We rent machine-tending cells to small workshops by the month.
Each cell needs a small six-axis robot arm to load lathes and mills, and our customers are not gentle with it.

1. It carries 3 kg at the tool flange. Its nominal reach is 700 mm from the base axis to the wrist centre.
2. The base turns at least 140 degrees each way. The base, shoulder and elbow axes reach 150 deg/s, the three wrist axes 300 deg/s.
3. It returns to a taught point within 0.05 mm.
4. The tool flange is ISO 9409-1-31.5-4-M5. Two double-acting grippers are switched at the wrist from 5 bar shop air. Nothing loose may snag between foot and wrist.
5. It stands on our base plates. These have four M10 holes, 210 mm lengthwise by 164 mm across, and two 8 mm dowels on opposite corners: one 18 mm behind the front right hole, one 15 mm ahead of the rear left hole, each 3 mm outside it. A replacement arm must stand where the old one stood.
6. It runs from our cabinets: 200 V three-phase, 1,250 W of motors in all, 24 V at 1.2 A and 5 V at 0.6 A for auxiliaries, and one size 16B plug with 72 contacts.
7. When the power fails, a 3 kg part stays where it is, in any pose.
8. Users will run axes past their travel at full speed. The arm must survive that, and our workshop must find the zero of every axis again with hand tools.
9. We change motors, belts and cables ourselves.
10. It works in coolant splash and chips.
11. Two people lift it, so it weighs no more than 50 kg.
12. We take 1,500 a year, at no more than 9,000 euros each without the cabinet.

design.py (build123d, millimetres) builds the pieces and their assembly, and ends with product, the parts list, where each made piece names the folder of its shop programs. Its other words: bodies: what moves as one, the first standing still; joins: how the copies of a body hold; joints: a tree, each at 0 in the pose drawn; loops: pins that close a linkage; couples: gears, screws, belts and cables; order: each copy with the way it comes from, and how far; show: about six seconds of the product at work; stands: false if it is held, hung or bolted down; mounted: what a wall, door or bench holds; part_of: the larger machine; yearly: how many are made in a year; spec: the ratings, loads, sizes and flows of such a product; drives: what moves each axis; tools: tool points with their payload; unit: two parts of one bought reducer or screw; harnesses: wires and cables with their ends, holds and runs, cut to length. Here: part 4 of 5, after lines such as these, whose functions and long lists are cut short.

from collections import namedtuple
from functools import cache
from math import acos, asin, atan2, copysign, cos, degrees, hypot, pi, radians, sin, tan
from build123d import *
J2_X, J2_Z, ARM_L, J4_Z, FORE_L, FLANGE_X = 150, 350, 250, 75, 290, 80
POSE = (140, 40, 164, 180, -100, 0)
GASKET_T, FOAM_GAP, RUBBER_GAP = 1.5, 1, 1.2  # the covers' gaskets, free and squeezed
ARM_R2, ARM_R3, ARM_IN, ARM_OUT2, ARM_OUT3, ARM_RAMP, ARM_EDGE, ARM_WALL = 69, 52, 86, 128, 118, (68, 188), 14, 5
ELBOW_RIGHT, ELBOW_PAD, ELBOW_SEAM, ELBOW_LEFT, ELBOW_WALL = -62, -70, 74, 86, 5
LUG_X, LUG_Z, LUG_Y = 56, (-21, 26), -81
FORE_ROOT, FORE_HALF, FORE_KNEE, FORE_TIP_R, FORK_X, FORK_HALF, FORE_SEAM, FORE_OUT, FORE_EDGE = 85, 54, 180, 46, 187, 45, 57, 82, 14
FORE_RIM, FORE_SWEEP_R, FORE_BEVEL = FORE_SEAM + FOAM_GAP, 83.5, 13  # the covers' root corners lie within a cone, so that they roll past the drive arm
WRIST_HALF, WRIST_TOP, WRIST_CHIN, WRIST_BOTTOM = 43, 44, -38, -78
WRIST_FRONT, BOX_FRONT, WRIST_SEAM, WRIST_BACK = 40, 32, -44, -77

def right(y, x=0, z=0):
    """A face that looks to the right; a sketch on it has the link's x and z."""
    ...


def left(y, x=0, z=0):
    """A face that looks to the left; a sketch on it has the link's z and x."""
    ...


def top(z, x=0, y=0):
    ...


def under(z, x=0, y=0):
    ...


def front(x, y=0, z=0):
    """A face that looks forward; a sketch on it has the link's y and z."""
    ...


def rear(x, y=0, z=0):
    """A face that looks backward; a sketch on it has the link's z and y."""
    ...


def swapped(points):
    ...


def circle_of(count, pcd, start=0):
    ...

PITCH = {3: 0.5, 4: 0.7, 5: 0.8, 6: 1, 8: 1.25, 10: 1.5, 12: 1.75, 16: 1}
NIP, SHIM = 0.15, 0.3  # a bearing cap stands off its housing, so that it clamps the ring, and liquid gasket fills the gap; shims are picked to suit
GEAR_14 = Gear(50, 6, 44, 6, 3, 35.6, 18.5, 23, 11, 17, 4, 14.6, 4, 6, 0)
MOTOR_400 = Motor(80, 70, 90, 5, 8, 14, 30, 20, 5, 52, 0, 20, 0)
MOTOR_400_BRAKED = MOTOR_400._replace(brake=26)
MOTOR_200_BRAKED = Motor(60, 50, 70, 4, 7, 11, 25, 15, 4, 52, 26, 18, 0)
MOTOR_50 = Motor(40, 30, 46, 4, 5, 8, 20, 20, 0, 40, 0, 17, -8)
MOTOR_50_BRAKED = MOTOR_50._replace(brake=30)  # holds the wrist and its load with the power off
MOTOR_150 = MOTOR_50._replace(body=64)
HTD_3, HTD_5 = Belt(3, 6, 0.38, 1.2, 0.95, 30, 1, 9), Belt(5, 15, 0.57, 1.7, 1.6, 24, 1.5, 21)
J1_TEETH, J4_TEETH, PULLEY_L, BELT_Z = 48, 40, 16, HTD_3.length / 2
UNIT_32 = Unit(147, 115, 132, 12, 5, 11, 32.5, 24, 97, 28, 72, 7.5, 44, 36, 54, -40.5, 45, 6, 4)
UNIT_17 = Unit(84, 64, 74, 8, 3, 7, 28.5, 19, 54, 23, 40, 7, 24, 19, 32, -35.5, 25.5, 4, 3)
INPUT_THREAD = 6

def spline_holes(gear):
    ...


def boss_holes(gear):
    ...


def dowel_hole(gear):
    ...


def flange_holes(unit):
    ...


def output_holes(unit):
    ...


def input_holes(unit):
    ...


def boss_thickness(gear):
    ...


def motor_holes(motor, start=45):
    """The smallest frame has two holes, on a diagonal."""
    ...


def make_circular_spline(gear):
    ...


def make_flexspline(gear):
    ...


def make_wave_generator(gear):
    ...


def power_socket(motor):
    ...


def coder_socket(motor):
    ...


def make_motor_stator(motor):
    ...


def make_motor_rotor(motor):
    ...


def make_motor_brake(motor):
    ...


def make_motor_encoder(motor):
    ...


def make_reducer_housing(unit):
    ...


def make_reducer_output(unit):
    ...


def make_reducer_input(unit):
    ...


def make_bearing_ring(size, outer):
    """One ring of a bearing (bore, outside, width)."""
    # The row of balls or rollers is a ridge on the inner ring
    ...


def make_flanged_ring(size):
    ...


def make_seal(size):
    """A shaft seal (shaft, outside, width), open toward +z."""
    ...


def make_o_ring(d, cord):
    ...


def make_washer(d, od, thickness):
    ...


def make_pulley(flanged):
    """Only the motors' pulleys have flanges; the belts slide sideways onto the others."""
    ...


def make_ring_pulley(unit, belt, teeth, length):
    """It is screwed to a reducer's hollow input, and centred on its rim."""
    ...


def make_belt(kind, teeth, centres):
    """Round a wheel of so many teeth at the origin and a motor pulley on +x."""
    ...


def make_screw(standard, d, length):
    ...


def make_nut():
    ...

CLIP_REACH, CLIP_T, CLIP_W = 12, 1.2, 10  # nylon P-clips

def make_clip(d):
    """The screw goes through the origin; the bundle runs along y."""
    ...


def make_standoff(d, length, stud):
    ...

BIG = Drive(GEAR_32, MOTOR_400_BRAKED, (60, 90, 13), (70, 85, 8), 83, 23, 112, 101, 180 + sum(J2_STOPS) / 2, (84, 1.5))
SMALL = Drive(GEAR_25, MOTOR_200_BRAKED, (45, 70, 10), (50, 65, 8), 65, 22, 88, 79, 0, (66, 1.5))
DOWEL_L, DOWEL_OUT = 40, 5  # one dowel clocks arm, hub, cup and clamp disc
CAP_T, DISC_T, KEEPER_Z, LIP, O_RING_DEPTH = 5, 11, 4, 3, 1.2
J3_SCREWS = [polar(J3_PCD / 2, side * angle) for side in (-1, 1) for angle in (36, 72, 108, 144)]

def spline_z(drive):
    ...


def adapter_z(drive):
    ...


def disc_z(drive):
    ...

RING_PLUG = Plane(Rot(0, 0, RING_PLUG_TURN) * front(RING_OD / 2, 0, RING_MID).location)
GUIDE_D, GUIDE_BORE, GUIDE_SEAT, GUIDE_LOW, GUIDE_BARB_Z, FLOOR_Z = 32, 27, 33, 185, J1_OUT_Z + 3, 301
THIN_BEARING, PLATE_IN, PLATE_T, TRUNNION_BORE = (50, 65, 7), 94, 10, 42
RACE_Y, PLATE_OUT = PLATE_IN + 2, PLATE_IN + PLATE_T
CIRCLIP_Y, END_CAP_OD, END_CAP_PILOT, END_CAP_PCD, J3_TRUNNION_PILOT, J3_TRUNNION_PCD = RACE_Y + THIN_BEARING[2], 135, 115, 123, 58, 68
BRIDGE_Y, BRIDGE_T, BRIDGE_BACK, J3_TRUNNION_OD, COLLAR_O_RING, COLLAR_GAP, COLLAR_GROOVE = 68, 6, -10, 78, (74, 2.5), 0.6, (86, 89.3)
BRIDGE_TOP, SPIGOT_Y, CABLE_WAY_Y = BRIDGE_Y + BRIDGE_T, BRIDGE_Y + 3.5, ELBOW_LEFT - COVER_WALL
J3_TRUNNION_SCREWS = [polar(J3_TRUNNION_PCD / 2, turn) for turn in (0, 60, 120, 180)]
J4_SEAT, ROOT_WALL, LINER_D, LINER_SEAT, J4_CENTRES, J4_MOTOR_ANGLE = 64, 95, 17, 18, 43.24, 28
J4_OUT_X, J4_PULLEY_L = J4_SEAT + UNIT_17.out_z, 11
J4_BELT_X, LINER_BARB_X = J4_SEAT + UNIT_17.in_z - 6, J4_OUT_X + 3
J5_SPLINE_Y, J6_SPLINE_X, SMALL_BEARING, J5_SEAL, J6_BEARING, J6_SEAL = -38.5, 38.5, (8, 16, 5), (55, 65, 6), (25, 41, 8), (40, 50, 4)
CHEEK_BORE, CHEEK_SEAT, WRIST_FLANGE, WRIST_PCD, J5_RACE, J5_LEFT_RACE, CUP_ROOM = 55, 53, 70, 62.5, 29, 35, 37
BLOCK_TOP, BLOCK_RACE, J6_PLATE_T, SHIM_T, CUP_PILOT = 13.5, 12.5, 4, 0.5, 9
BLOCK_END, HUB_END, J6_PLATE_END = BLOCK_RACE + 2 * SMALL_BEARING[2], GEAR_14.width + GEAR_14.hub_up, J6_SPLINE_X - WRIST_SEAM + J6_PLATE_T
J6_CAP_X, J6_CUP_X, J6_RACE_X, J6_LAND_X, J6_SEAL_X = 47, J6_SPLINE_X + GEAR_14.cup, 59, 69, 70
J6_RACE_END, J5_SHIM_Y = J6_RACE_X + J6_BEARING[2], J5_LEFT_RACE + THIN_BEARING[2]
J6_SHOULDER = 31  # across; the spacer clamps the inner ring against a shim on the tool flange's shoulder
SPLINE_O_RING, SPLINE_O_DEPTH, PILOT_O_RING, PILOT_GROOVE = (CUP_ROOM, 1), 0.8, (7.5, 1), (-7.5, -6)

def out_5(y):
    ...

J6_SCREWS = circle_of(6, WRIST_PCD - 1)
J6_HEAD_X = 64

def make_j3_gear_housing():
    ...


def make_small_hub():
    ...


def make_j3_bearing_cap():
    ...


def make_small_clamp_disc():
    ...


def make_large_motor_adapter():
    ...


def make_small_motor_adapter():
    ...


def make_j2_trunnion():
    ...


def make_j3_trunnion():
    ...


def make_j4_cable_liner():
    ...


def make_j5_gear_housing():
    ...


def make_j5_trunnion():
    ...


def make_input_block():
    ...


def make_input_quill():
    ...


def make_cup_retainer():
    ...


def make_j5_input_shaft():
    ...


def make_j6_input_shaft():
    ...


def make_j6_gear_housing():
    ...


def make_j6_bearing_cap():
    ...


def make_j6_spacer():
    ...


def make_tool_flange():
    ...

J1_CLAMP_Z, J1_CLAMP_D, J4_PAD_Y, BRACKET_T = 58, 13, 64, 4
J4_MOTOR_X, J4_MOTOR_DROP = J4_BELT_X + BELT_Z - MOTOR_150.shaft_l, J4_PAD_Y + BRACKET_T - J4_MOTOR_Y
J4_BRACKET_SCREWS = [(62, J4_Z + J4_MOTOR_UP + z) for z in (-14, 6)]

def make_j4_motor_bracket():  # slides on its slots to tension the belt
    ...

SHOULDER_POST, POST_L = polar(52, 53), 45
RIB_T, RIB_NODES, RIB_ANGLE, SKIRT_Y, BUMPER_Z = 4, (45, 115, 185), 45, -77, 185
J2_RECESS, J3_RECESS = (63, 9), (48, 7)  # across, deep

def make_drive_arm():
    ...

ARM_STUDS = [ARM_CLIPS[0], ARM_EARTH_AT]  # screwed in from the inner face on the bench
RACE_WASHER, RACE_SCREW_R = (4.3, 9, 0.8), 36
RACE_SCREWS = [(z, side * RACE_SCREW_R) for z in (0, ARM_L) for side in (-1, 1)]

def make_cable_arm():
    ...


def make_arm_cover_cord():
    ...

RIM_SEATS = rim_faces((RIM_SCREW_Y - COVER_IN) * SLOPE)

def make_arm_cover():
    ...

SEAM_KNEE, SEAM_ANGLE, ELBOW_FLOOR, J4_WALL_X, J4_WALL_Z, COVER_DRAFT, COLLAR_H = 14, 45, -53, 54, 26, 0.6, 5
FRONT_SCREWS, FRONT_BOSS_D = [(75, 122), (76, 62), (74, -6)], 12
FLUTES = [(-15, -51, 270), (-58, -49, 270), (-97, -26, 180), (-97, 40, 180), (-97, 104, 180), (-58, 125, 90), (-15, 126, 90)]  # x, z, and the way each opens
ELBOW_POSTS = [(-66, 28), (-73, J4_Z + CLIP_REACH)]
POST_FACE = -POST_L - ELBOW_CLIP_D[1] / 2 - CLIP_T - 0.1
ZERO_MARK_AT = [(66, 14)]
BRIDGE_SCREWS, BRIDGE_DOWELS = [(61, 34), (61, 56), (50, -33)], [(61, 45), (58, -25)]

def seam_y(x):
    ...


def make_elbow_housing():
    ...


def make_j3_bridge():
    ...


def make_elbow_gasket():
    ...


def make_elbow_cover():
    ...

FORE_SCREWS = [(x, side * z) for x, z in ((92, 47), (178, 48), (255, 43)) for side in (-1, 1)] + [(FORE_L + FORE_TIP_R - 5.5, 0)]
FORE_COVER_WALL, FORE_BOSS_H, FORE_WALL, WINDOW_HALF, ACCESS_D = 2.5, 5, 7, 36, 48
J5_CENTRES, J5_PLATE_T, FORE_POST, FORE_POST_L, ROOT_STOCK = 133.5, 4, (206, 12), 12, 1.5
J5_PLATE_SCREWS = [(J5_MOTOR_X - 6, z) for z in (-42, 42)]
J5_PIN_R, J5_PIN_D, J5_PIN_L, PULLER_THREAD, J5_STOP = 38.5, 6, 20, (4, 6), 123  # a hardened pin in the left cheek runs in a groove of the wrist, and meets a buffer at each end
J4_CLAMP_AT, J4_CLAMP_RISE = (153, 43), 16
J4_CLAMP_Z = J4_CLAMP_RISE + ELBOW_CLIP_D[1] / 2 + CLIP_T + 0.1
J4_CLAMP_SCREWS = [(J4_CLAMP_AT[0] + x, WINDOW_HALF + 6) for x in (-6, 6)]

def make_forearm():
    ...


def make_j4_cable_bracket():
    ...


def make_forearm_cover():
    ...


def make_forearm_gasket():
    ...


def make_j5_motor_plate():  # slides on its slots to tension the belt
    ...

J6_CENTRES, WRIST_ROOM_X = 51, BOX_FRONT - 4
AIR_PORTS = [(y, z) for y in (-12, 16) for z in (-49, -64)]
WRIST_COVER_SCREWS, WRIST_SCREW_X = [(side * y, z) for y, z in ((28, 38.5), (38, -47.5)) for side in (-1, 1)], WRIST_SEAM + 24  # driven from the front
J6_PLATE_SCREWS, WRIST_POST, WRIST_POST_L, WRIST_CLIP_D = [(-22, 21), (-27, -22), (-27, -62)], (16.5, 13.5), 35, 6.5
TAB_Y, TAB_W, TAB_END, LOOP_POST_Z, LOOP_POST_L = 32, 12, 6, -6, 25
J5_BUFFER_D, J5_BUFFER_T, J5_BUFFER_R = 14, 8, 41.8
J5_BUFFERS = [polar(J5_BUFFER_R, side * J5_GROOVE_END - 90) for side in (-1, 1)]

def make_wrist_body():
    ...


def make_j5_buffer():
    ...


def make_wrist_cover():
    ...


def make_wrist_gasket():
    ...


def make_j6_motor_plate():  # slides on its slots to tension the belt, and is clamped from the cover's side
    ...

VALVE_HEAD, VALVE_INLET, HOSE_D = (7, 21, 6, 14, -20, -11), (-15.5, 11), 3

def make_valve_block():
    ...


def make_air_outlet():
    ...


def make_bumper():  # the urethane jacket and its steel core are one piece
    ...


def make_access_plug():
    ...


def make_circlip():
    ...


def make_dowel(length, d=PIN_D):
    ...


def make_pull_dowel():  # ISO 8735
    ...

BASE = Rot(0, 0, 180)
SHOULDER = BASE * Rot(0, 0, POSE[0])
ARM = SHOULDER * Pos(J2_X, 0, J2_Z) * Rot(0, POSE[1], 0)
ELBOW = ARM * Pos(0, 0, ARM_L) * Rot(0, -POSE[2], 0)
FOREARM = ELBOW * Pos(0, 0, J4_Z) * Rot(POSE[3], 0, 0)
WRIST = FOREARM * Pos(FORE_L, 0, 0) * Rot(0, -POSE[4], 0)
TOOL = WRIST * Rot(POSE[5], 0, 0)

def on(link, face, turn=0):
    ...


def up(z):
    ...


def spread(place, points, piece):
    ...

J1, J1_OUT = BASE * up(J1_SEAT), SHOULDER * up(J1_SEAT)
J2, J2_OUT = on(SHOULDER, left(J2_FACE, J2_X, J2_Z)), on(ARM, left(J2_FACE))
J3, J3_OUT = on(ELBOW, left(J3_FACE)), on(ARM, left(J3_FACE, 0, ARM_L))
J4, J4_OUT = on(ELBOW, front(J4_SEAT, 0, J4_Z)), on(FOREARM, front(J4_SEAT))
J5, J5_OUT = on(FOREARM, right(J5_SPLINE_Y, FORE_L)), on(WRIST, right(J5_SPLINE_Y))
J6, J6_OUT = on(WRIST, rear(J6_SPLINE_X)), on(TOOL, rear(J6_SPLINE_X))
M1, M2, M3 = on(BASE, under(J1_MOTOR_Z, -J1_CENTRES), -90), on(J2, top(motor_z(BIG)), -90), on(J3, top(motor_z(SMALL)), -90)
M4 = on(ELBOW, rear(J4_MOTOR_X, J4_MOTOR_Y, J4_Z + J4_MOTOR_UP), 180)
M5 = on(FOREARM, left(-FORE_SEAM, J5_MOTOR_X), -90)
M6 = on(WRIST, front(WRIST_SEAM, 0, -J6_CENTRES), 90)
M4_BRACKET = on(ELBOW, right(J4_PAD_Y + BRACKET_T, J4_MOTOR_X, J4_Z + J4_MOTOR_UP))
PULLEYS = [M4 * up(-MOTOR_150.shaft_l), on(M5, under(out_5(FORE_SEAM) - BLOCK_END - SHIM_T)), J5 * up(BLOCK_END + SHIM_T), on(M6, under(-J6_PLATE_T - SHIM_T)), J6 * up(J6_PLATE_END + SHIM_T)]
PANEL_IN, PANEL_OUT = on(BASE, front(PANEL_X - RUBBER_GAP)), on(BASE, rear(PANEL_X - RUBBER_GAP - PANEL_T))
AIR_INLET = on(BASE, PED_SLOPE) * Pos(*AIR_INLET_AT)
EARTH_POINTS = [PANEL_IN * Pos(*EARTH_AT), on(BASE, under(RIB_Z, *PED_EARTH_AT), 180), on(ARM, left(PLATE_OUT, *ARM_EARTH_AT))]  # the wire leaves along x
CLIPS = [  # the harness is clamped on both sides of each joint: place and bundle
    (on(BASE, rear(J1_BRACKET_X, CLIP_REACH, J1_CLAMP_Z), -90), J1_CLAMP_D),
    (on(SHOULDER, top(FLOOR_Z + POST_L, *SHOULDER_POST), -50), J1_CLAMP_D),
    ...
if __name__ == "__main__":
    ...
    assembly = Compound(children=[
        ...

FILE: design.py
        *spread(on(ARM, right(J2_RECESS[1] - ARM_OUT2)), boss_holes(BIG.gear), make_screw("ISO4762", 8, 55)),  # J2 output bolt
        *[J2 * up(z) * make_o_ring(*BIG.o_ring) for z in (spline_z(BIG) - O_RING_DEPTH / 2, adapter_z(BIG) + O_RING_DEPTH / 2)],  # J2 O-ring
        M2 * up(-O_RING_DEPTH / 2) * make_o_ring(MOTOR_400_BRAKED.pilot, BIG.o_ring[1]),  # J2 motor O-ring-1
        J2 * make_large_motor_adapter(),  # Large motor adapter-1
        *spread(M2, spline_holes(BIG.gear), make_screw("ISO4762", 5, 40)),  # J2 spline screw
        M2 * make_motor_stator(MOTOR_400_BRAKED),  # J2 motor stator-1
        M2 * make_motor_rotor(MOTOR_400_BRAKED),  # J2 motor rotor-1
        M2 * make_motor_brake(MOTOR_400_BRAKED),  # J2 motor brake-1
        M2 * make_motor_encoder(MOTOR_400_BRAKED),  # J2 motor encoder-1
        *spread(M2 * up(MOTOR_400_BRAKED.flange), motor_holes(MOTOR_400_BRAKED), make_screw("ISO4762", 5, 16)),  # J2 motor screw
        on(J2, under(spline_z(BIG))) * make_washer(4.3, 20, 1.5),  # J2 shaft washer-1
        on(J2, under(spline_z(BIG) - 1.5)) * make_screw("ISO4762", 4, 10),  # J2 shaft screw-1
        J3 * make_j3_gear_housing(),  # J3 gear housing-1
        *spread(on(ELBOW, left(ELBOW_FLOOR)), J3_SCREWS, make_screw("ISO4762", 4, 16)),  # J3 flange screw
        J3 * make_bearing_ring(SMALL.bearing, False),  # J3 bearing inner ring-1
        J3 * make_bearing_ring(SMALL.bearing, True),  # J3 bearing outer ring-1
        J3 * up(SMALL.bearing[2]) * make_washer(SMALL.bearing[0] + 0.1, 55, SHIM),  # J3 shim-1
        J3 * make_j3_bearing_cap(),  # J3 bearing cap-1
        *spread(on(J3, under(-CAP_T)), circle_of(8, SMALL.cap_pcd), make_screw("ISO4762", 4, 12)),  # J3 cap screw
        J3 * up(SMALL.bearing[2] + 1) * make_seal(SMALL.seal),  # J3 seal-1
        J3_OUT * make_small_hub(),  # Small hub-1
        J3_OUT * Pos(*dowel_hole(SMALL.gear)[0], -DOWEL_OUT) * make_dowel(DOWEL_L),  # Hub dowel-2
        J3 * up(spline_z(SMALL)) * make_circular_spline(SMALL.gear),  # J3 circular spline-1
        J3_OUT * up(spline_z(SMALL)) * make_flexspline(SMALL.gear),  # J3 flexspline-1
        M3 * up(-0.2 - SMALL.motor.shaft_l) * make_wave_generator(SMALL.gear),  # J3 wave generator-1
        J3_OUT * up(disc_z(SMALL)) * make_small_clamp_disc(),  # Small clamp disc-1
        J3_OUT * up(disc_z(SMALL) + KEEPER_Z) * make_screw("ISO4762", 5, 16),  # J3 keeper screw-1
        *spread(on(ARM, right(J3_RECESS[1] - ARM_OUT3, 0, ARM_L)), boss_holes(SMALL.gear), make_screw("ISO4762", 6, 50)),  # J3 output bolt
        *[J3 * up(z) * make_o_ring(*SMALL.o_ring) for z in (spline_z(SMALL) - O_RING_DEPTH / 2, adapter_z(SMALL) + O_RING_DEPTH / 2)],  # J3 O-ring
        M3 * up(-O_RING_DEPTH / 2) * make_o_ring(MOTOR_200_BRAKED.pilot, SMALL.o_ring[1]),  # J3 motor O-ring-1
        J3 * make_small_motor_adapter(),  # Small motor adapter-1
        *spread(M3, spline_holes(SMALL.gear), make_screw("ISO4762", 4, 35)),  # J3 spline screw
        M3 * make_motor_stator(MOTOR_200_BRAKED),  # J3 motor stator-1
        M3 * make_motor_rotor(MOTOR_200_BRAKED),  # J3 motor rotor-1
        M3 * make_motor_brake(MOTOR_200_BRAKED),  # J3 motor brake-1
        M3 * make_motor_encoder(MOTOR_200_BRAKED),  # J3 motor encoder-1
        *spread(M3 * up(MOTOR_200_BRAKED.flange), motor_holes(MOTOR_200_BRAKED), make_screw("ISO4762", 4, 14)),  # J3 motor screw
        on(J3, under(spline_z(SMALL))) * make_washer(4.3, 20, 1.5),  # J3 shaft washer-1
        on(J3, under(spline_z(SMALL) - 1.5)) * make_screw("ISO4762", 4, 10),  # J3 shaft screw-1
        ARM * make_drive_arm(),  # Drive arm-1
        on(ARM, left(-ARM_IN, 0, BUMPER_Z)) * make_bumper(),  # J3 bumper-1
        on(ARM, left(6 - ARM_IN, 0, BUMPER_Z)) * make_screw("ISO4762", 6, 16),  # Bumper screw-1
        on(SHOULDER, left(0, J2_X, J2_Z)) * make_j2_trunnion(),  # J2 trunnion-1
        *spread(on(SHOULDER, left(PLATE_IN - 6.5, J2_X, J2_Z)), circle_of(4, END_CAP_PCD, 45), make_screw("ISO4762", 4, 10)),  # J2 trunnion screw
        on(ELBOW, left(0)) * make_j3_trunnion(),  # J3 trunnion-1
        *spread(on(ELBOW, right(BRIDGE_Y)), swapped(J3_TRUNNION_SCREWS), make_screw("ISO7380", 4, 14)),  # J3 trunnion screw
        on(ELBOW, left(sum(COLLAR_GROOVE) / 2)) * make_o_ring(*COLLAR_O_RING),  # Collar O-ring-1
        on(ELBOW, left(BRIDGE_Y)) * make_j3_bridge(),  # J3 bridge-1
        *spread(on(ELBOW, left(BRIDGE_Y - BRIDGE_T)), swapped(BRIDGE_DOWELS), make_dowel(2 * BRIDGE_T)),  # Bridge dowel
        *spread(on(ELBOW, left(BRIDGE_TOP)), swapped(BRIDGE_SCREWS), make_screw("ISO4762", 5, 16)),  # Bridge screw
        ARM * make_cable_arm(),  # Cable arm-1
        *spread(on(ARM, right(PLATE_IN)), ARM_STUDS, make_screw("ISO7380", 4, 20)),  # Arm stud
        on(ARM, left(RACE_Y)) * make_bearing_ring(THIN_BEARING, False),  # Arm bearing inner ring-1
        on(ARM, left(RACE_Y)) * make_bearing_ring(THIN_BEARING, True),  # Arm bearing outer ring-1
        on(ARM, left(CIRCLIP_Y), 90) * make_circlip(),  # Circlip-1
        on(ARM, left(RACE_Y, 0, ARM_L)) * make_bearing_ring(THIN_BEARING, False),  # Arm bearing inner ring-2
        on(ARM, left(RACE_Y, 0, ARM_L)) * make_bearing_ring(THIN_BEARING, True),  # Arm bearing outer ring-2
        on(ARM, left(CIRCLIP_Y, 0, ARM_L), 90) * make_circlip(),  # Circlip-2
        *spread(on(ARM, left(CIRCLIP_Y)), RACE_SCREWS, make_washer(*RACE_WASHER)),  # Arm bearing washer
        *spread(on(ARM, left(CIRCLIP_Y + RACE_WASHER[2])), RACE_SCREWS, make_screw("ISO7380", 4, 8)),  # Arm bearing screw
        ARM * make_arm_cover(),  # Arm cover-1
        ARM * make_arm_cover_cord(),  # Arm cover cord-1
        *[on(ARM, face) * make_screw("ISO7380", 3, 10) for face in RIM_SEATS],  # Arm cover screw
        ELBOW * make_elbow_housing(),  # Elbow housing-1
        on(ELBOW, right(LUG_Y, *ZERO_MARK_AT[0])) * make_screw("ISO7380", 4, 5),  # Zero mark screw-1
        ELBOW * make_elbow_gasket(),  # Elbow gasket-1
        ELBOW * make_elbow_cover(),  # Elbow cover-1
        *spread(on(ELBOW, left(ELBOW_SEAM + 4)), swapped(FRONT_SCREWS), make_screw("ISO4762", 4, 12)),  # Elbow front screw
        *[on(ELBOW, left(seam_y(x) + 8, x, z)) * make_screw("ISO4762", 4, 20) for x, z, _ in FLUTES],  # Elbow cover screw
        J4 * make_reducer_housing(UNIT_17),  # J4 reducer housing-1
        J4_OUT * make_reducer_output(UNIT_17),  # J4 reducer output-1
        J4 * make_reducer_input(UNIT_17),  # J4 reducer input-1
        *spread(J4 * up(UNIT_17.flange), flange_holes(UNIT_17), make_screw("ISO4762", 3, 14)),  # J4 flange screw
        J4 * up(UNIT_17.in_z) * make_ring_pulley(UNIT_17, HTD_3, J4_TEETH, J4_PULLEY_L),  # J4 pulley-1
        *spread(on(J4, under(UNIT_17.in_z - J4_PULLEY_L)), input_holes(UNIT_17), make_screw("ISO4762", 3, 16)),  # J4 pulley screw
        M4_BRACKET * make_j4_motor_bracket(),  # J4 motor bracket-1
        *spread(on(ELBOW, left(J4_PAD_Y + BRACKET_T)), swapped(J4_BRACKET_SCREWS), make_screw("ISO4762", 4, 10)),  # J4 bracket screw
        M4 * make_motor_stator(MOTOR_150),  # J4 motor stator-1
        M4 * make_motor_rotor(MOTOR_150),  # J4 motor rotor-1
        M4 * make_motor_encoder(MOTOR_150),  # J4 motor encoder-1
        *spread(on(M4_BRACKET, rear(-MOTOR_150.flange, 0, J4_MOTOR_DROP)), motor_holes(MOTOR_150, 135), make_screw("ISO4762", 4, 10)),  # J4 motor screw
        M5 * make_motor_stator(MOTOR_50_BRAKED),  # J5 motor stator-1
        M5 * make_motor_rotor(MOTOR_50_BRAKED),  # J5 motor rotor-1
        M5 * make_motor_brake(MOTOR_50_BRAKED),  # J5 motor brake-1
        M5 * make_motor_encoder(MOTOR_50_BRAKED),  # J5 motor encoder-1
        *spread(M5 * up(MOTOR_50.flange), motor_holes(MOTOR_50), make_screw("ISO4762", 4, 10)),  # J5 motor screw
        M6 * make_motor_stator(MOTOR_50),  # J6 motor stator-1
        M6 * make_motor_rotor(MOTOR_50),  # J6 motor rotor-1
        M6 * make_motor_encoder(MOTOR_50),  # J6 motor encoder-1
        *spread(M6 * up(MOTOR_50.flange), motor_holes(MOTOR_50), make_screw("ISO4762", 4, 10)),  # J6 motor screw
        PULLEYS[0] * make_pulley(True),  # Motor pulley-1
        on(PULLEYS[0], front(8.5, 0, PULLEY_L - 3.5)) * make_screw("ISO4026", 3, 5),  # Pulley set screw-1
        PULLEYS[1] * make_pulley(True),  # Motor pulley-2
        on(PULLEYS[1], front(8.5, 0, PULLEY_L - 3.5)) * make_screw("ISO4026", 3, 5),  # Pulley set screw-2
        PULLEYS[2] * make_pulley(False),  # Input pulley-1
        on(PULLEYS[2], front(8.5, 0, PULLEY_L - 3.5)) * make_screw("ISO4026", 3, 5),  # Pulley set screw-3
        PULLEYS[3] * make_pulley(True),  # Motor pulley-3
        on(PULLEYS[3], front(8.5, 0, PULLEY_L - 3.5)) * make_screw("ISO4026", 3, 5),  # Pulley set screw-4
        PULLEYS[4] * make_pulley(False),  # Input pulley-2
        on(PULLEYS[4], front(8.5, 0, PULLEY_L - 3.5)) * make_screw("ISO4026", 3, 5),  # Pulley set screw-5
        on(ELBOW, front(J4_BELT_X, 0, J4_Z), J4_MOTOR_ANGLE) * make_belt(HTD_3, J4_TEETH, J4_CENTRES),  # J4 belt-1
        on(J5, top(BLOCK_END + SHIM_T + BELT_Z), 180) * make_belt(HTD_3, HTD_3.teeth, J5_CENTRES),  # J5 belt-1
        on(J6, top(J6_PLATE_END + SHIM_T + BELT_Z), 180) * make_belt(HTD_3, HTD_3.teeth, J6_CENTRES),  # J6 belt-1
        FOREARM * make_forearm(),  # Forearm-1
        on(FOREARM, front(0)) * make_j4_cable_liner(),  # J4 cable liner-1
        *spread(on(FOREARM, front(ROOT_WALL)), output_holes(UNIT_17), make_screw("ISO4762", 3, 14)),  # J4 output screw
        on(FOREARM, front(FORK_X)) * make_access_plug(),  # Access plug-1
        on(FOREARM, right(-FORE_SEAM)) * make_j5_motor_plate(),  # J5 motor plate-1
        *spread(on(FOREARM, right(-FORE_SEAM - J5_PLATE_T)), J5_PLATE_SCREWS, make_screw("ISO4762", 4, 12)),  # J5 plate screw
        on(FOREARM, right(FORE_SEAM, FORE_L - J5_PIN_R)) * make_pull_dowel(),  # J5 stop pin-1
        *spread(on(WRIST, left(WRIST_HALF - J5_BUFFER_T)), J5_BUFFERS, make_j5_buffer()),  # J5 buffer
        on(FOREARM, right(FORE_SEAM + BRACKET_T, J4_CLAMP_AT[0], J4_CLAMP_Z), 90) * make_j4_cable_bracket(),  # J4 cable bracket-1
        *spread(on(FOREARM, left(FORE_SEAM + BRACKET_T)), swapped(J4_CLAMP_SCREWS), make_screw("ISO7380", 4, 12)),  # J4 cable bracket screw
        *[on(FOREARM * Rot(turn, 0, 0), right(-FORE_SEAM)) * make_forearm_gasket() for turn in (0, 180)],  # Forearm gasket
        FOREARM * make_forearm_cover(),  # Forearm cover-1
        *spread(on(FOREARM, right(-FORE_RIM - FORE_BOSS_H)), FORE_SCREWS, make_screw("ISO4762", 3, 12)),  # Forearm cover screw
        FOREARM * Rot(180, 0, 0) * make_forearm_cover(),  # Forearm cover-2
        *spread(on(FOREARM * Rot(180, 0, 0), right(-FORE_RIM - FORE_BOSS_H)), FORE_SCREWS, make_screw("ISO4762", 3, 12)),  # Forearm cover screw
        J5 * make_j5_gear_housing(),  # J5 gear housing-1
        *spread(J5 * up(out_5(FORE_SEAM)), circle_of(6, WRIST_PCD, 30), make_screw("ISO4762", 3, 10)),  # J5 flange screw
        on(FOREARM, left(0, FORE_L)) * make_j5_trunnion(),  # J5 trunnion-1
        *spread(on(FOREARM, left(FORE_SEAM, FORE_L)), circle_of(4, WRIST_PCD, 45), make_screw("ISO7380", 3, 10)),  # J5 trunnion screw
        on(WRIST, right(-J5_RACE)) * make_bearing_ring(THIN_BEARING, False),  # J5 bearing inner ring-1
        on(WRIST, right(-J5_RACE)) * make_bearing_ring(THIN_BEARING, True),  # J5 bearing outer ring-1
        on(WRIST, left(J5_LEFT_RACE)) * make_bearing_ring(THIN_BEARING, False),  # J5 bearing inner ring-2
        on(WRIST, left(J5_LEFT_RACE)) * make_bearing_ring(THIN_BEARING, True),  # J5 bearing outer ring-2
        on(FOREARM, left(J5_SHIM_Y, FORE_L)) * make_washer(THIN_BEARING[0] + 0.1, 54, SHIM),  # J5 shim-1
        on(WRIST, left(-WRIST_HALF)) * make_seal(J5_SEAL),  # J5 seal-1
        J5 * make_circular_spline(GEAR_14),  # J5 circular spline-1
        *[J5 * up(z) * make_o_ring(*SPLINE_O_RING) for z in (-SPLINE_O_DEPTH / 2, GEAR_14.width + SPLINE_O_DEPTH / 2)],  # J5 O-ring
        J5_OUT * make_flexspline(GEAR_14),  # J5 flexspline-1
        J5 * make_wave_generator(GEAR_14),  # J5 wave generator-1
        J5_OUT * up(boss_thickness(GEAR_14) - GEAR_14.cup) * make_cup_retainer(),  # Cup retainer-1
        J5_OUT * up(boss_thickness(GEAR_14) - GEAR_14.cup + sum(PILOT_GROOVE) / 2) * make_o_ring(*PILOT_O_RING),  # Pilot O-ring-1
        *spread(J5_OUT * up(boss_thickness(GEAR_14) - GEAR_14.cup + 3), boss_holes(GEAR_14), make_screw("ISO4762", 4, 14)),  # J5 cup screw
        J5 * make_input_block(),  # Input block-1
        *spread(J5 * up(BLOCK_TOP), spline_holes(GEAR_14), make_screw("ISO4762", 3, 18)),  # J5 spline screw
        J5 * make_j5_input_shaft(),  # J5 input shaft-1
        on(J5, front(6.5, 0, HUB_END - 2)) * make_screw("ISO4026", 3, 4),  # J5 set screw-1
        J5 * up(BLOCK_RACE) * make_bearing_ring(SMALL_BEARING, False),  # Input bearing inner ring-1
        J5 * up(BLOCK_RACE) * make_flanged_ring(SMALL_BEARING),  # Input bearing outer ring-1
        on(J5, under(BLOCK_END)) * make_bearing_ring(SMALL_BEARING, False),  # Input bearing inner ring-2
        on(J5, under(BLOCK_END)) * make_flanged_ring(SMALL_BEARING),  # Input bearing outer ring-2
        J5 * up(BLOCK_END) * make_washer(8.1, 11, SHIM_T),  # Shim ring-1
        J6 * make_circular_spline(GEAR_14),  # J6 circular spline-1
        *[J6 * up(z) * make_o_ring(*SPLINE_O_RING) for z in (-SPLINE_O_DEPTH / 2, GEAR_14.width + SPLINE_O_DEPTH / 2)],  # J6 O-ring
        J6_OUT * make_flexspline(GEAR_14),  # J6 flexspline-1
        J6 * make_wave_generator(GEAR_14),  # J6 wave generator-1
        J6_OUT * up(boss_thickness(GEAR_14) - GEAR_14.cup) * make_cup_retainer(),  # Cup retainer-2
        *spread(J6_OUT * up(boss_thickness(GEAR_14) - GEAR_14.cup + 3), boss_holes(GEAR_14), make_screw("ISO4762", 4, 16)),  # J6 cup screw
        J6 * make_input_quill(),  # Input quill-1
        *spread(J6 * up(BLOCK_TOP), spline_holes(GEAR_14), make_screw("ISO4762", 3, 18)),  # J6 spline screw
        J6 * make_j6_input_shaft(),  # J6 input shaft-1
        on(J6, front(6.5, 0, HUB_END - 2)) * make_screw("ISO4026", 3, 4),  # J6 set screw-1
        J6 * up(BLOCK_RACE) * make_bearing_ring(SMALL_BEARING, False),  # Input bearing inner ring-3
        J6 * up(BLOCK_RACE) * make_flanged_ring(SMALL_BEARING),  # Input bearing outer ring-3
        on(J6, under(J6_PLATE_END)) * make_bearing_ring(SMALL_BEARING, False),  # Input bearing inner ring-4
        on(J6, under(J6_PLATE_END)) * make_flanged_ring(SMALL_BEARING),  # Input bearing outer ring-4
        J6 * up(J6_PLATE_END) * make_washer(8.1, 11, SHIM_T),  # Shim ring-2
        WRIST * make_wrist_body(),  # Wrist body-1
        on(WRIST, front(WRIST_SEAM - J6_PLATE_T)) * make_j6_motor_plate(),  # J6 motor plate-1
        *spread(on(WRIST, rear(WRIST_SEAM - J6_PLATE_T)), swapped(J6_PLATE_SCREWS), make_screw("ISO4762", 4, 12)),  # J6 plate screw
        on(WRIST, front(WRIST_SEAM - GASKET_T)) * make_wrist_gasket(),  # Wrist gasket-1
        WRIST * Pos(-FOAM_GAP, 0, 0) * make_wrist_cover(),  # Wrist cover-1
        *spread(on(WRIST, front(WRIST_SCREW_X)), WRIST_COVER_SCREWS, make_screw("TAPPING", 2.9, 32)),  # Wrist cover screw
        WRIST * make_valve_block(),  # Valve block-1
        *spread(on(WRIST, front(BOX_FRONT)), AIR_PORTS, make_air_outlet()),  # Air outlet
        J6 * make_j6_gear_housing(),  # J6 gear housing-1
        on(WRIST, front(0)) * make_j6_bearing_cap(),  # J6 bearing cap-1
        *spread(on(WRIST, front(J6_HEAD_X)), swapped(J6_SCREWS), make_screw("ISO4762", 3, 30)),  # J6 cap screw

        on(WRIST, front(J6_RACE_X)) * make_bearing_ring(J6_BEARING, False),  # J6 bearing inner ring-1
        on(WRIST, front(J6_RACE_X)) * make_bearing_ring(J6_BEARING, True),  # J6 bearing outer ring-1
        on(WRIST, rear(J6_SEAL_X + J6_SEAL[2])) * make_seal(J6_SEAL),  # J6 seal-1
        on(TOOL, front(0)) * make_j6_spacer(),  # J6 spacer-1
        on(TOOL, front(J6_RACE_END)) * make_washer(J6_BEARING[0] + 0.1, J6_SHOULDER, SHIM),  # J6 shim-1
        on(TOOL, front(0)) * make_tool_flange(),  # Tool flange-1
        SHOULDER * Pos(*SHOULDER_POST, FLOOR_Z) * make_standoff(4, POST_L, 6),  # Clip post-1
        *spread(on(ELBOW, left(POST_FACE)), swapped(ELBOW_POSTS), make_standoff(4, POST_L, 6)),  # Clip post
        on(WRIST, front(WRIST_SEAM, *WRIST_POST)) * make_standoff(4, WRIST_POST_L, 6),  # Wrist clip post-1
        on(FOREARM, left(FORE_SEAM, *FORE_POST)) * make_standoff(4, FORE_POST_L, 6),  # Forearm clip post-1
        on(WRIST, left(TAB_Y, 0, LOOP_POST_Z)) * make_standoff(4, LOOP_POST_L, 6),  # Loop post-1
        CLIPS[0][0] * make_clip(CLIPS[0][1]),  # Main clip-1
        CLIPS[1][0] * make_clip(CLIPS[1][1]),  # Main clip-2
        CLIPS[2][0] * make_clip(CLIPS[2][1]),  # Arm clip-1
        CLIPS[3][0] * make_clip(CLIPS[3][1]),  # Arm clip-2
        CLIPS[4][0] * make_clip(CLIPS[4][1]),  # Arm clip-3
        CLIPS[5][0] * make_clip(CLIPS[5][1]),  # J4 clip-1
        CLIPS[6][0] * make_clip(CLIPS[6][1]),  # J4 clip-2
        *[place * make_clip(d) for place, d in CLIPS[7:]],  # Wrist clip
        *[place * up(2 * CLIP_T) * make_screw("ISO7380", 4, 8) for place, _ in CLIPS[:2] + CLIPS[3:]],  # Clip screw
        CLIPS[2][0] * up(2 * CLIP_T) * make_nut(),  # Clip nut-1
    ])


YELLOW, YELLOW_PLASTIC, BLACK = "#f7d117 paint", "#f7d117 plastic", "blackened steel"
CAST, ALLOY, STEEL, SHEET, PLATE, PLASTIC = "aluminium A356", "aluminium 6061-T6", "steel C45", "steel DC01", "mild steel S235", "PC-ABS V0"
FOAM, BUFFER = "foam", "rubber"  # self-adhesive closed-cell CR sponge; the buffers are urethane rubber, 90 Shore A at J1 and J5 and 60 Shore D at J2
BRAKES = {**dict.fromkeys((2, 3), ", oil seal and 24 V spring brake"), 5: " and 24 V spring brake 0.32 N m"}  # the braked axes, and what their motors are ordered with
SERVOS = {j: f"AC servo motor 200 V {watts} W, {torque} N m, 5000 rpm, with absolute encoder" + BRAKES.get(j, "")
          for j, (watts, torque) in enumerate([(400, 1.27), (400, 1.27), (200, 0.64), (150, 0.48), (50, 0.16), (50, 0.16)], 1)}
RATIOS = {1: 50, 2: 100, 3: 80, 4: 50, 5: 80, 6: 50}
REDUCERS = {j: f"strain wave reducer, {kind}, {RATIOS[j]} to 1, {torque} N m" for j, (kind, torque) in enumerate(
    [("sealed hollow unit 32 with output pilot", 76), ("8-bolt cup set 32", 137), ("8-bolt cup set 25", 63), ("sealed hollow unit 17 with output pilot", 16), ("cup component set 14", 7.8), ("cup component set 14", 5.4)], 1)}
# J3 is counted against the upper arm. The controller counts it from the horizontal, and ties its limits to J2 so that
# a folded arm stays clear of shoulder and pedestal; here each axis has its whole range by itself
RANGES = [(-160, 160), (-33, 152), (-62, 200), (-190, 190), (-120, 120), (-360, 360)]
X, Y, Z, BACK, RIGHT, BELOW = (1, 0, 0), (0, 1, 0), (0, 0, 1), (-1, 0, 0), (0, -1, 0), (0, 0, -1)


def point(place, *at):
    return [round(v, 3) for v in (place * Pos(*at or (0, 0, 0))).position]


def way(place, direction=Z):
    return [round(v, 6) for v in (place * Pos(*direction)).position - place.position]


def several(name, count, first=1):
    return [f"{name}-{k}" for k in range(first, first + count)]


def threads(face, points, d, depth, male=False):
    return [{"male": male, "d": d, "pitch": PITCH[d], "from": point(face.location, *p), "to": point(face.location, *p, -depth)} for p in points]


def output_threads(unit):
    return threads(top(unit.out_z), output_holes(unit), unit.screw, unit.out_thread)


def input_threads(unit):
    return threads(under(unit.in_z), input_holes(unit), unit.in_screw, INPUT_THREAD)


def made(folder, material, finish, cuts=()):
    planned = [t for cut in cuts if cut.kind == "tap" for t in threads(cut.face, cut.points, cut.d, cut.depth)]
    return {"folder": folder, "material": material, "finish": finish, **({"threads": planned} if planned else {})}


def bought(name, material, finish, grams, **more):
    return {"bought": name, "material": material, "finish": finish, "grams": grams, **more}


def hinge(name, parent, child, place, direction=Z, axis=None):
    travel = {"range": [end - POSE[axis - 1] for end in RANGES[axis - 1]]} if axis else {}
    return {"name": name, "type": "hinge", "on": parent, "moves": child, "at": point(place), "axis": way(place, direction), **travel}


def move(seconds, *angles):
    return {"move": {f"J{k + 1}": angle - POSE[k] for k, angle in enumerate(angles)}, "seconds": seconds}


def put(copies, place=None, direction=Z, travel=30):
    step = {"put": [copies] if isinstance(copies, str) else copies}
    return {**step, "from": way(place, direction), "travel": travel} if place is not None else step


def reach_in(copies, place, *moves):
    return {"put": copies, "path": [way(place, step) for step in moves]}


def group(name, *steps):
    return {"group": name, "steps": list(steps)}


def rings(name, k=1):
    return [f"{name} inner ring-{k}", f"{name} outer ring-{k}"]


def servo(j):
    return [f"J{j} motor {part}-1" for part in ("stator", "rotor", "encoder", "brake")[:4 if j in BRAKES else 3]]


def pulley_steps(name, k, direction):
    return [put(name, PULLEYS[k - 1], direction), put(f"Pulley set screw-{k}", PULLEYS[k - 1], X, 8)]


def gear_steps(j, frame, size):
    """Seal, hub, gear, motor and bearing go into the housing of a main drive."""
    return [put(f"J{j} seal-1", frame, BELOW), group(f"J{j} hub", put(f"{size} hub-1"), put(f"Hub dowel-{j - 1}", frame, Z, 40)), put(f"@J{j} hub", frame, BELOW, 40),
            put(f"J{j} flexspline-1", frame, Z, 40), put(f"{size} clamp disc-1", frame, Z, 40), put(f"J{j} keeper screw-1", frame, Z, 50),
            put(f"J{j} O-ring-1", frame), put(f"J{j} circular spline-1", frame), put(f"J{j} O-ring-2", frame),
            group(f"J{j} motor", put(servo(j)), put(f"J{j} motor O-ring-1", frame, BELOW, 40), put(f"{size} motor adapter-1", frame, BELOW, 40), put(several(f"J{j} motor screw", 4), frame, Z, 110),
                  put(f"J{j} wave generator-1", frame, BELOW), put(f"J{j} shaft washer-1", frame, BELOW), put(f"J{j} shaft screw-1", frame, BELOW)),
            put(f"@J{j} motor", frame), put(several(f"J{j} spline screw", 8), frame, Z, 140), put(f"J{j} shim-1", frame, BELOW), put(rings(f"J{j} bearing"), frame, BELOW)]


def reducer_steps(j, frame, unit):
    """A hollow reducer goes in with its pulley on."""
    return [group(f"J{j} reducer", put([f"J{j} reducer {part}-1" for part in ("housing", "output", "input")]), put(f"J{j} pulley-1", frame, BELOW), put(several(f"J{j} pulley screw", unit.in_count), frame, BELOW)),
            put(f"@J{j} reducer", frame, Z, 80), put(several(f"J{j} flange screw", unit.count), frame)]


def input_steps(j, frame, holder, k):
    """The circular spline between its O-rings, then the wave generator on its shaft and bearing block."""
    return [put(f"J{j} O-ring-1", frame), put(f"J{j} circular spline-1", frame), put(f"J{j} O-ring-2", frame),
            group(f"J{j} input", put(f"J{j} input shaft-1"), put(f"J{j} wave generator-1", frame, BELOW), put(f"J{j} set screw-1", frame, X, 20), put(rings("Input bearing", k), frame, Z, 110),
                  put(holder, frame, Z, 110), put(rings("Input bearing", k + 1), frame)),
            put(f"@J{j} input", frame), put(several(f"J{j} spline screw", 6), frame)]


def belt_step(j):  # an endless belt that is slipped over its pulleys and then tensioned
    return {"put": [f"J{j} belt-1"], "in_place": "wound"}


def earth_steps(screw, k, travel=30):  # the wire's ring lies between the washer and the head, where it takes no room
    return [put(f"Earth washer-{k}", EARTH_POINTS[k - 1], Z, travel), put(screw, EARTH_POINTS[k - 1], Z, travel)]


CLIP_NAMES = [*several("Main clip", 2), *several("Arm clip", 3), *several("J4 clip", 2), *several("Wrist clip", 3)]
CLIP_SCREWS = [*several("Clip screw", 2), "Clip nut-1", *several("Clip screw", 7, 3)]


def clip_steps(k, travel=15):
    return [put(names[k - 1], CLIPS[k - 1][0], Z, travel) for names in (CLIP_NAMES, CLIP_SCREWS)]


# Gears are greased as they go together. Every screw of a drive is of class 12.9 and gets thread locker, which also seals the holes through the cups.
# The plastic covers carry nothing, and their screws are only nipped up. Liquid locker would crack PC-ABS, so none goes near them:
# their machine screws come with a dry nylon patch (DIN 267-28), and the wrist cover's tapping screws go in bare
ORDER = [
    put("Pedestal-1"), put(["Side plug-1", "Rating plate-1"], BASE, Y), put("Air inlet-1", AIR_INLET),
    put("J1 stop block-1", BASE), put("Stop block screw-1", BASE, Z, 40), put("J1 buffer-1", BASE, RIGHT), put("J1 buffer-2", BASE, Y),
    *reducer_steps(1, J1, UNIT_32), put("J1 ring-1", BASE), put(several("J1 ring screw", 6), BASE), put("J1 ring plug-1", on(BASE, RING_PLUG)),
    put("Shoulder-1", BASE), put(several("Shoulder bolt", 12), BASE, Z, 150), put("J1 cable guide-1", BASE, Z, 250), put("Clip post-1", BASE, Z, 140),
    group("J1 motor", put(servo(1)), put("J1 motor plate-1", M1, BELOW, 40), put(several("J1 motor screw", 4), M1, Z, 80), put("J1 motor pulley-1", M1, BELOW), put("J1 shaft washer-1", M1, BELOW), put("J1 shaft screw-1", M1, BELOW)),
    put("@J1 motor", BASE, BELOW, 240), put(several("J1 plate washer", 4), BASE, BELOW, 200), put(several("J1 plate screw", 4), BASE, BELOW, 220), belt_step(1),
    put("J1 draw screw-1", BASE, BACK, 45), put("Side plug-2", BASE, RIGHT),
    group("J2 drive", put("J2 gear housing-1"), *gear_steps(2, J2, "Large")),
    put("@J2 drive", J2, BELOW, 170), put(several("J2 flange screw", 8), J2, BELOW, 50),
    put(several("J2 cap dowel", 2), J2, BELOW), put("J2 bearing cap-1", J2, BELOW), put(["J2 cap screw-1", *several("J2 flush screw", 7)], J2, BELOW), put(several("J2 buffer", 2), J2, BELOW),
    put("J2 trunnion-1", J2), put(several("J2 trunnion screw", 4), J2),
    group("drive arm", put("Drive arm-1"), put("J3 bumper-1", ARM, Y), put("Bumper screw-1", ARM, Y)), put("@drive arm", ARM, RIGHT, 50), put(several("J2 output bolt", 8), ARM, RIGHT, 70),
    group("elbow", put("Elbow housing-1"), {"put": ["Elbow gasket-1"], "in_place": "poured"}, put("Zero mark screw-1", ELBOW, RIGHT),
          group("J3 drive", put("J3 gear housing-1"), *gear_steps(3, J3, "Small"), put("J3 bearing cap-1", J3, BELOW), put(several("J3 cap screw", 8), J3, BELOW)),
          put("@J3 drive", ELBOW, RIGHT, 160), put(several("J3 flange screw", 8), ELBOW, Y, 150), put(several("Clip post", 2, 2), ELBOW, Y, 140),
          *reducer_steps(4, J4, UNIT_17),
          group("J4 motor", put(servo(4)), put("J4 motor bracket-1", M4, BELOW), put(several("J4 motor screw", 2), M4, Z, 90), *pulley_steps("Motor pulley-1", 1, BELOW)),
          put("@J4 motor", ELBOW, Y, 80), put(several("J4 bracket screw", 2), ELBOW, Y), belt_step(4),
          group("bridge", put("J3 bridge-1"), put("J3 trunnion-1", ELBOW, Y), put(several("J3 trunnion screw", 4), ELBOW, RIGHT), put("Collar O-ring-1", ELBOW, Y)),
          put(several("Bridge dowel", 2), ELBOW, Y), put("@bridge", ELBOW, Y), put(several("Bridge screw", 3), ELBOW, Y)),
    put("@elbow", ELBOW, Y, 60), put(several("J3 output bolt", 8), ARM, RIGHT, 60),
    group("forearm", put("Forearm-1"), put("J4 cable liner-1", FOREARM, X, 200)), put("@forearm", FOREARM, X, 100),
    put(several("J4 output screw", 8), FOREARM, X, 120), put("Access plug-1", FOREARM, X),
    group("J5 motor", put(servo(5)), put("J5 motor plate-1", M5, BELOW), put(several("J5 motor screw", 2), M5, Z, 95), *pulley_steps("Motor pulley-2", 2, Z)),
    put("@J5 motor", J5, Z, 100), put(several("J5 plate screw", 2), J5),
    group("wrist", put("Wrist body-1"), put(several("J5 buffer", 2), WRIST, Y),
          group("J6 drive", put("J6 bearing cap-1"), put("J6 seal-1", J6, BELOW), put(rings("J6 bearing"), J6), put("J6 shim-1", J6, BELOW), put("Tool flange-1", J6, BELOW), put("J6 spacer-1", J6), put("J6 gear housing-1", J6),
                put("J6 flexspline-1", J6), put("Cup retainer-2", J6, Z, 40), put(several("J6 cup screw", 6), J6, Z, 40), *input_steps(6, J6, "Input quill-1", 3)),
          put("@J6 drive", WRIST, X, 120), put(several("J6 cap screw", 6), WRIST, X, 40),
          put(rings("J5 bearing"), J5), put("J5 seal-1", J5), put(rings("J5 bearing", 2), J5, BELOW), put("J5 flexspline-1", J5),
          group("J5 retainer", put("Cup retainer-1"), put("Pilot O-ring-1", J5, BELOW)), put("@J5 retainer", J5, Z, 40), put(several("J5 cup screw", 6), J5, Z, 40)),
    put("@wrist", FOREARM, X, 150), put("J5 gear housing-1", J5, Z, 40), put(several("J5 flange screw", 6), J5), put("J5 shim-1", J5, BELOW), put("J5 trunnion-1", J5, BELOW), put(several("J5 trunnion screw", 4), J5, BELOW),
    *input_steps(5, J5, "Input block-1", 1), put("Shim ring-1", J5), *pulley_steps("Input pulley-1", 3, Z), belt_step(5),
    put("J5 stop pin-1", FOREARM, Y),
    # With the wrist in its fork, the tail of its harness is fed in at the open back and out through the trunnion; valves and motor, plugged already, follow it in
    group("J6 motor", put(servo(6)), put("J6 motor plate-1", M6, BELOW, 60), put(several("J6 motor screw", 2), M6, Z, 65), *pulley_steps("Motor pulley-3", 4, Z), put("Wrist clip post-1", M6), *clip_steps(10)),
    put("Valve block-1", WRIST, BACK, 80), put("@J6 motor", J6, Z, 70), put(several("Air outlet", 4), WRIST, X),
    put(several("J6 plate screw", 3), J6), put("Shim ring-2", J6), *pulley_steps("Input pulley-2", 5, Z), belt_step(6),
    put(["Loop post-1", "Forearm clip post-1"], FOREARM, Y, 40), *clip_steps(9), *clip_steps(8),
    group("J4 clamp", put("J4 cable bracket-1"), *clip_steps(7)), put("@J4 clamp", FOREARM, Y, 60), put(several("J4 cable bracket screw", 2), FOREARM, Y),
    *clip_steps(6), *clip_steps(5), put("Forearm gasket-1", FOREARM, RIGHT), put("Forearm gasket-2", FOREARM, Y),
    put("Wrist gasket-1", WRIST, BACK), put("Wrist cover-1", WRIST, BACK, 30), put(several("Wrist cover screw", 4), WRIST, X, 120),
    put("Forearm cover-1", FOREARM, RIGHT), put(several("Forearm cover screw", 7), FOREARM, RIGHT), put("Forearm cover-2", FOREARM, Y), put(several("Forearm cover screw", 7, 8), FOREARM, Y),
    put("Elbow cover-1", ELBOW, Y, 140), put(several("Elbow cover screw", 7) + several("Elbow front screw", 3), ELBOW, Y, 140),
    group("cable arm", put("Cable arm-1"), put(rings("Arm bearing"), ARM, Y), put(rings("Arm bearing", 2), ARM, Y), put(several("Arm bearing washer", 4), ARM, Y), put(several("Arm bearing screw", 4), ARM, Y),
          put(several("Arm stud", 2), ARM, RIGHT), put("Arm cover cord-1", ARM, Y)),
    put("@cable arm", ARM, Y), put(several("Circlip", 2), ARM, Y),
    *clip_steps(3), *clip_steps(4), *earth_steps("Earth nut-1", 3),
    reach_in(["Main clip-2"], SHOULDER, (0, 0, 20), (-15, -15, 0), (0, 0, 75)), put("Clip screw-2", BASE, Z, 95),
    group("connector plate", put("Connector plate-1"), put(["Socket-1", "Socket gasket-1"], PANEL_OUT), put(several("Socket screw", 4), PANEL_OUT), put(several("Board standoff", 2), PANEL_IN),
          put(several("Standoff screw", 2), PANEL_OUT), put("Encoder board-1", PANEL_IN), put(several("Board screw", 2), PANEL_IN), put(["Battery holder-1", "Holder contact-1"], PANEL_OUT, Z, 60),
          put(several("Battery screw", 2), PANEL_OUT), *earth_steps("Earth screw-1", 1)),
    put("Connector gasket-1", PANEL_OUT), *earth_steps("Frame earth screw-1", 2, 210),
    # The floor plate and the screws through it are bedded in liquid gasket
    group("floor", put("Floor plate-1"), put("J1 cable bracket-1", BASE), put(several("Cable bracket screw", 2), BASE, BELOW)),
    put("@floor", BASE, BELOW, 90), put(several("Floor plate screw", 4), BASE, BELOW), *clip_steps(1, 200),  # through the connector's window
    put("@connector plate", PANEL_OUT, Z, 60), put(several("Connector plate screw", 6), PANEL_OUT), put("Battery-1", PANEL_OUT, Z, 60), put(["Battery cap-1", "Cap contact-1"], PANEL_OUT),
    put("Arm cover-1", ARM, Y, 50), *[put(screw, on(ARM, face), Z, 15) for screw, face in zip(several("Arm cover screw", 3), RIM_SEATS)],
    put("Hatch gasket-1", SHOULDER, Y), put("Shoulder hatch-1", SHOULDER, Y), put(several("Hatch screw", 4), SHOULDER, Y), put("Lid gasket-1", BASE), put("Shoulder lid-1", BASE), put(several("Lid screw", 6), BASE),
    # The anchor screws go on into the cell's base plate, and are drawn only as far as the floor
    *[reach_in([f"{name}-{k}", f"{name}-{k + 2}"], BASE, (0, 0, 40), (0, side, 0)) for name in ("Foot washer", "Foot bolt") for k, side in ((1, -40), (2, 40))],
    put(["Plug hood-1", "Plug gland-1", *several("Plug latch", 2)], PANEL_OUT),
]

# Wiring. All supplies come through the socket from the controller cabinet, which holds the drivers and the stop circuit
#   200 V three-phase: one amplifier a motor; U, V, W and earth in AWG22 to J1 to J3 (2.8 A, 8.5 A peak), in AWG24 to J4 to J6 (1.5 A, 4.5 A peak)
#   24 V, 0.9 A: the brake relay, to the brakes of J2, J3 and J5 in their power plugs; the stop button drops amplifiers and brakes
#   24 V, 0.05 A: two outputs, to the wrist's valves
#   5 V, 0.5 A: the axis card, through the encoder board's fuse to six encoders, each with a screened twisted pair back to the card
#   3.6 V, 0.2 mA: the cell in the connector plate, changed from outside with the power on, through the board's diode, keeps the encoders' turn counts
#   Earth: a wire to each motor, and one each to the connector plate, the pedestal and the cable arm. The screens go to the socket's frame
#   and pass each signal plug on the pin after their pair; their drain wires aren't listed
#   Air, 5 bar: the inlet on the pedestal, by a 3 mm hose to the valves
MOTORS = {1: (M1, MOTOR_400, 2.8), 2: (M2, MOTOR_400_BRAKED, 2.8), 3: (M3, MOTOR_200_BRAKED, 1.6), 4: (M4, MOTOR_150, 1.5), 5: (M5, MOTOR_50_BRAKED, 0.6), 6: (M6, MOTOR_50, 0.6)}
CLIP_LEAD, SHORT_LEAD = 22, 8  # from a clip to the breakout behind it
LINK_STUB = 60  # the rest of the cable belongs to the cabinet
# Four harnesses follow one another. Each is finished and tested on the bench, and is changed without drawing a contact
SECTIONS = ["Panel", "Arm", "Elbow", "Wrist"]
PAIRS = {**dict.fromkeys(SECTIONS, (0.14, 3.5)), "Wrist": (0.08, 2.2)}  # torsion-rated encoder cables, the wrist's in thin FEP: section of the cores, size over the jacket
# Where they part: body, link, the way toward the wrist, the way of the rows, and the plugs. No two housings are alike, and motor power never shares a family with valves or encoders.
# Those that pass the J1 guide and the J4 liner stand STAGGER apart, and go through one behind another. The hose's push-in unions have no pieces of their own
STAGGER = 20
FOOT_PLUGS = {"wrist signals": "DF11 2x8", "arm signals": "DF11 2x10", "large motors": "Micro-Fit 2x6", "small motors": "Micro-Fit 2x8"}
WRIST_PLUGS = {"valve power": "DF11 2x2", "J6 power": "Nano-Fit 2x2", "J5 signals": "DF11 2x3", "J6 signals": "DF11 2x4", "J5 power": "Nano-Fit 2x3"}
PARTINGS = [
    ("base", BASE, RIGHT, Z, {name: (by, (-72 - STAGGER * k, 0, 22)) for k, (name, by) in enumerate(FOOT_PLUGS.items())}),
    ("cable arm", ARM, (-0.28, 0, 0.96), (0.96, 0, 0.28), {"elbow signals": ("DF11 2x14", (9, 109, 132)), "elbow power": ("Micro-Fit 2x10", (9, 119, 132)), "elbow air": ("fitting", (-14, 114, 136))}),
    ("elbow", ELBOW, Z, Y, {**{name: (by, (-50 + STAGGER * k, -36, 85)) for k, (name, by) in enumerate(WRIST_PLUGS.items())}, "wrist air": ("fitting", (-26, -46, 84))}),
]


def wire_end(copy, by, place, **more):
    return {"on": copy, "by": by, "at": point(place), "out": way(place), "row": way(place, X), **more}


def motor_plug(j):
    """The wrist's motor is plugged on the bench, before it goes in, and the pedestal's while the floor is open."""
    step = {1: "Connector gasket-1", 6: "J6 motor plate-1"}
    return {"keyed": "by the branch's length and label", **({"after": step[j]} if j in step else {})}


def breakout(link, at, along):
    return {"at": point(link, *at), "along": way(link, along)}


def led(link, *points):
    return [point(link, *p) for p in points]


def motor_ends(axes):
    ends = {}
    for j in axes:
        place, motor, _ = MOTORS[j]
        ends[f"power{j}"] = wire_end(f"J{j} motor stator-1", f"Micro-Fit 2x{3 if motor.brake else 2}", on(place, power_socket(motor)), **motor_plug(j))
        ends[f"coder{j}"] = wire_end(f"J{j} motor encoder-1", "JST PA 5", on(place, coder_socket(motor)), **motor_plug(j))
    return ends


def inline_ends(section, other, **more):
    """The plugs at which a harness meets its neighbour."""
    here, there = SECTIONS.index(section), SECTIONS.index(other)
    body, link, onward, row, plugs = PARTINGS[min(here, there)]
    return {name: {"by": by, "body": body, "at": point(link, *at), "out": way(link, [(here - there) * v for v in onward]), "row": way(link, row), "mates": f"{other}.{name}", **more}
            for name, (by, at) in plugs.items()}


def on_clip(k, along=0):
    """A place on the line of the bundle through a clip."""
    place, d = CLIPS[k - 1]
    return breakout(place, (CLIP_REACH, along, d / 2 + CLIP_T + 0.1), Y)


def clip_holds(*numbers):
    return {f"clip{k}": {"by": CLIP_NAMES[k - 1], **on_clip(k), "after": CLIP_SCREWS[k - 1]} for k in numbers}


def braided(*via):
    return {"via": list(via), "cover": "braid"}


def staggered(plugs, shortest):
    return [["plugs", shortest + STAGGER * k, name] for k, name in enumerate(plugs)]


def plugs_to(j):
    """The plugs on the way to a motor: for its power, and for its encoder."""
    count = {1: 0, 2: 1, 3: 2, 4: 2}.get(j, 3)
    return (["large motors" if j < 4 else "small motors", "elbow power", f"J{j} power"][:count],
            ["arm signals" if j < 5 else "wrist signals", "elbow signals", f"J{j} signals"][:count])


def connections():
    wires, cables = {name: [] for name in SECTIONS}, {name: [] for name in SECTIONS}
    free = {name: iter(range(1, 73)) for name in ["socket", *[plug for *_, plugs in PARTINGS for plug in plugs]]}

    def pin(plug):
        return f"{plug}.{next(free[plug])}"

    def legs(start, end, through):
        """The harness and the two ends of each length of a connection."""
        pins = [start or pin("socket"), *map(pin, through), end]
        return list(zip(SECTIONS, pins, pins[1:]))

    def wire(net, start, end, *kind, through=()):
        for harness, a, b in legs(start, end, through):
            wires[harness].append([net, a, b, *kind])

    for j, (_, motor, amps) in MOTORS.items():
        size, (power, signals) = "AWG22" if j < 4 else "AWG24", plugs_to(j)
        for k, (phase, colour) in enumerate(zip("UVW", ("red", "white", "black")), 1):
            wire(f"J{j}{phase}", None, f"power{j}.{k}", f"{size} PTFE 600 V {colour}", amps, through=power)
        wire("PE", None, f"power{j}.4", f"{size} PTFE 600 V green-yellow", through=power)
        for k, pole in ((5, "+"), (6, "-")) * bool(motor.brake):
            wire(f"J{j}BRAKE{pole}", None, f"power{j}.{k}", "AWG26 PTFE orange", 0.3, through=power)
        for k, (net, colour) in enumerate((("+5VE", "red"), ("GND", "black"), ("VBAT", "brown"))):
            wire(net, f"encoders.{j + 6 * k}", f"coder{j}.{k + 1}", f"AWG28 PTFE {colour}", 0.08, through=signals)
        for cores in zip(*[legs(None, f"coder{j}.{k}", signals) for k in (4, 5)]):
            harness, start, end = cores[0]
            cables[harness].append({"kind": f"1x2x{PAIRS[harness][0]} screened twisted pair robot cable", "d": PAIRS[harness][1], "from": start.split(".")[0], "to": end.split(".")[0],
                                    "cores": [[f"J{j}DATA{pole}", a.split(".")[1], b.split(".")[1], colour, 0.02] for (_, a, b), pole, colour in zip(cores, "+-", ("blue", "violet"))]})
        for plug in signals:
            pin(plug)  # the screen's
    for k, net in enumerate(("VALVE1", "VALVE2", "VALVE0V"), 1):
        wire(net, None, f"valves.{k}", "AWG26 PTFE grey", 0.05, through=("wrist signals", "elbow signals", "valve power"))
    for k, (net, colour) in enumerate((("+5V", "red"), ("GND", "black")), 1):
        wire(net, None, f"supply.{k}", f"AWG24 PTFE {colour}", 0.5)
    for k in (1, 2):  # the first comes from the socket's leading earth contact, listed as a pin
        wire("PE", None, f"earth{k}.1", "1.5 mm2 green-yellow")
    wire("PE", None, "earth3.1", "AWG22 PTFE 600 V green-yellow", through=["small motors"])
    hose = ["air", "elbow air", "wrist air", "valve air"]
    for harness, start, end in zip(SECTIONS[1:], hose, hose[1:]):
        cables[harness].append({"kind": "PU hose 3x2", "d": HOSE_D, "from": start, "to": end})
    return wires, cables


def earth_end(k, screw, **more):
    place = EARTH_POINTS[k - 1]
    return {"on": screw, "by": "ring M4", "at": point(place, 0, 0, 0.8), "out": way(place, X), "row": way(place), **more}


WIRES, CABLES = connections()
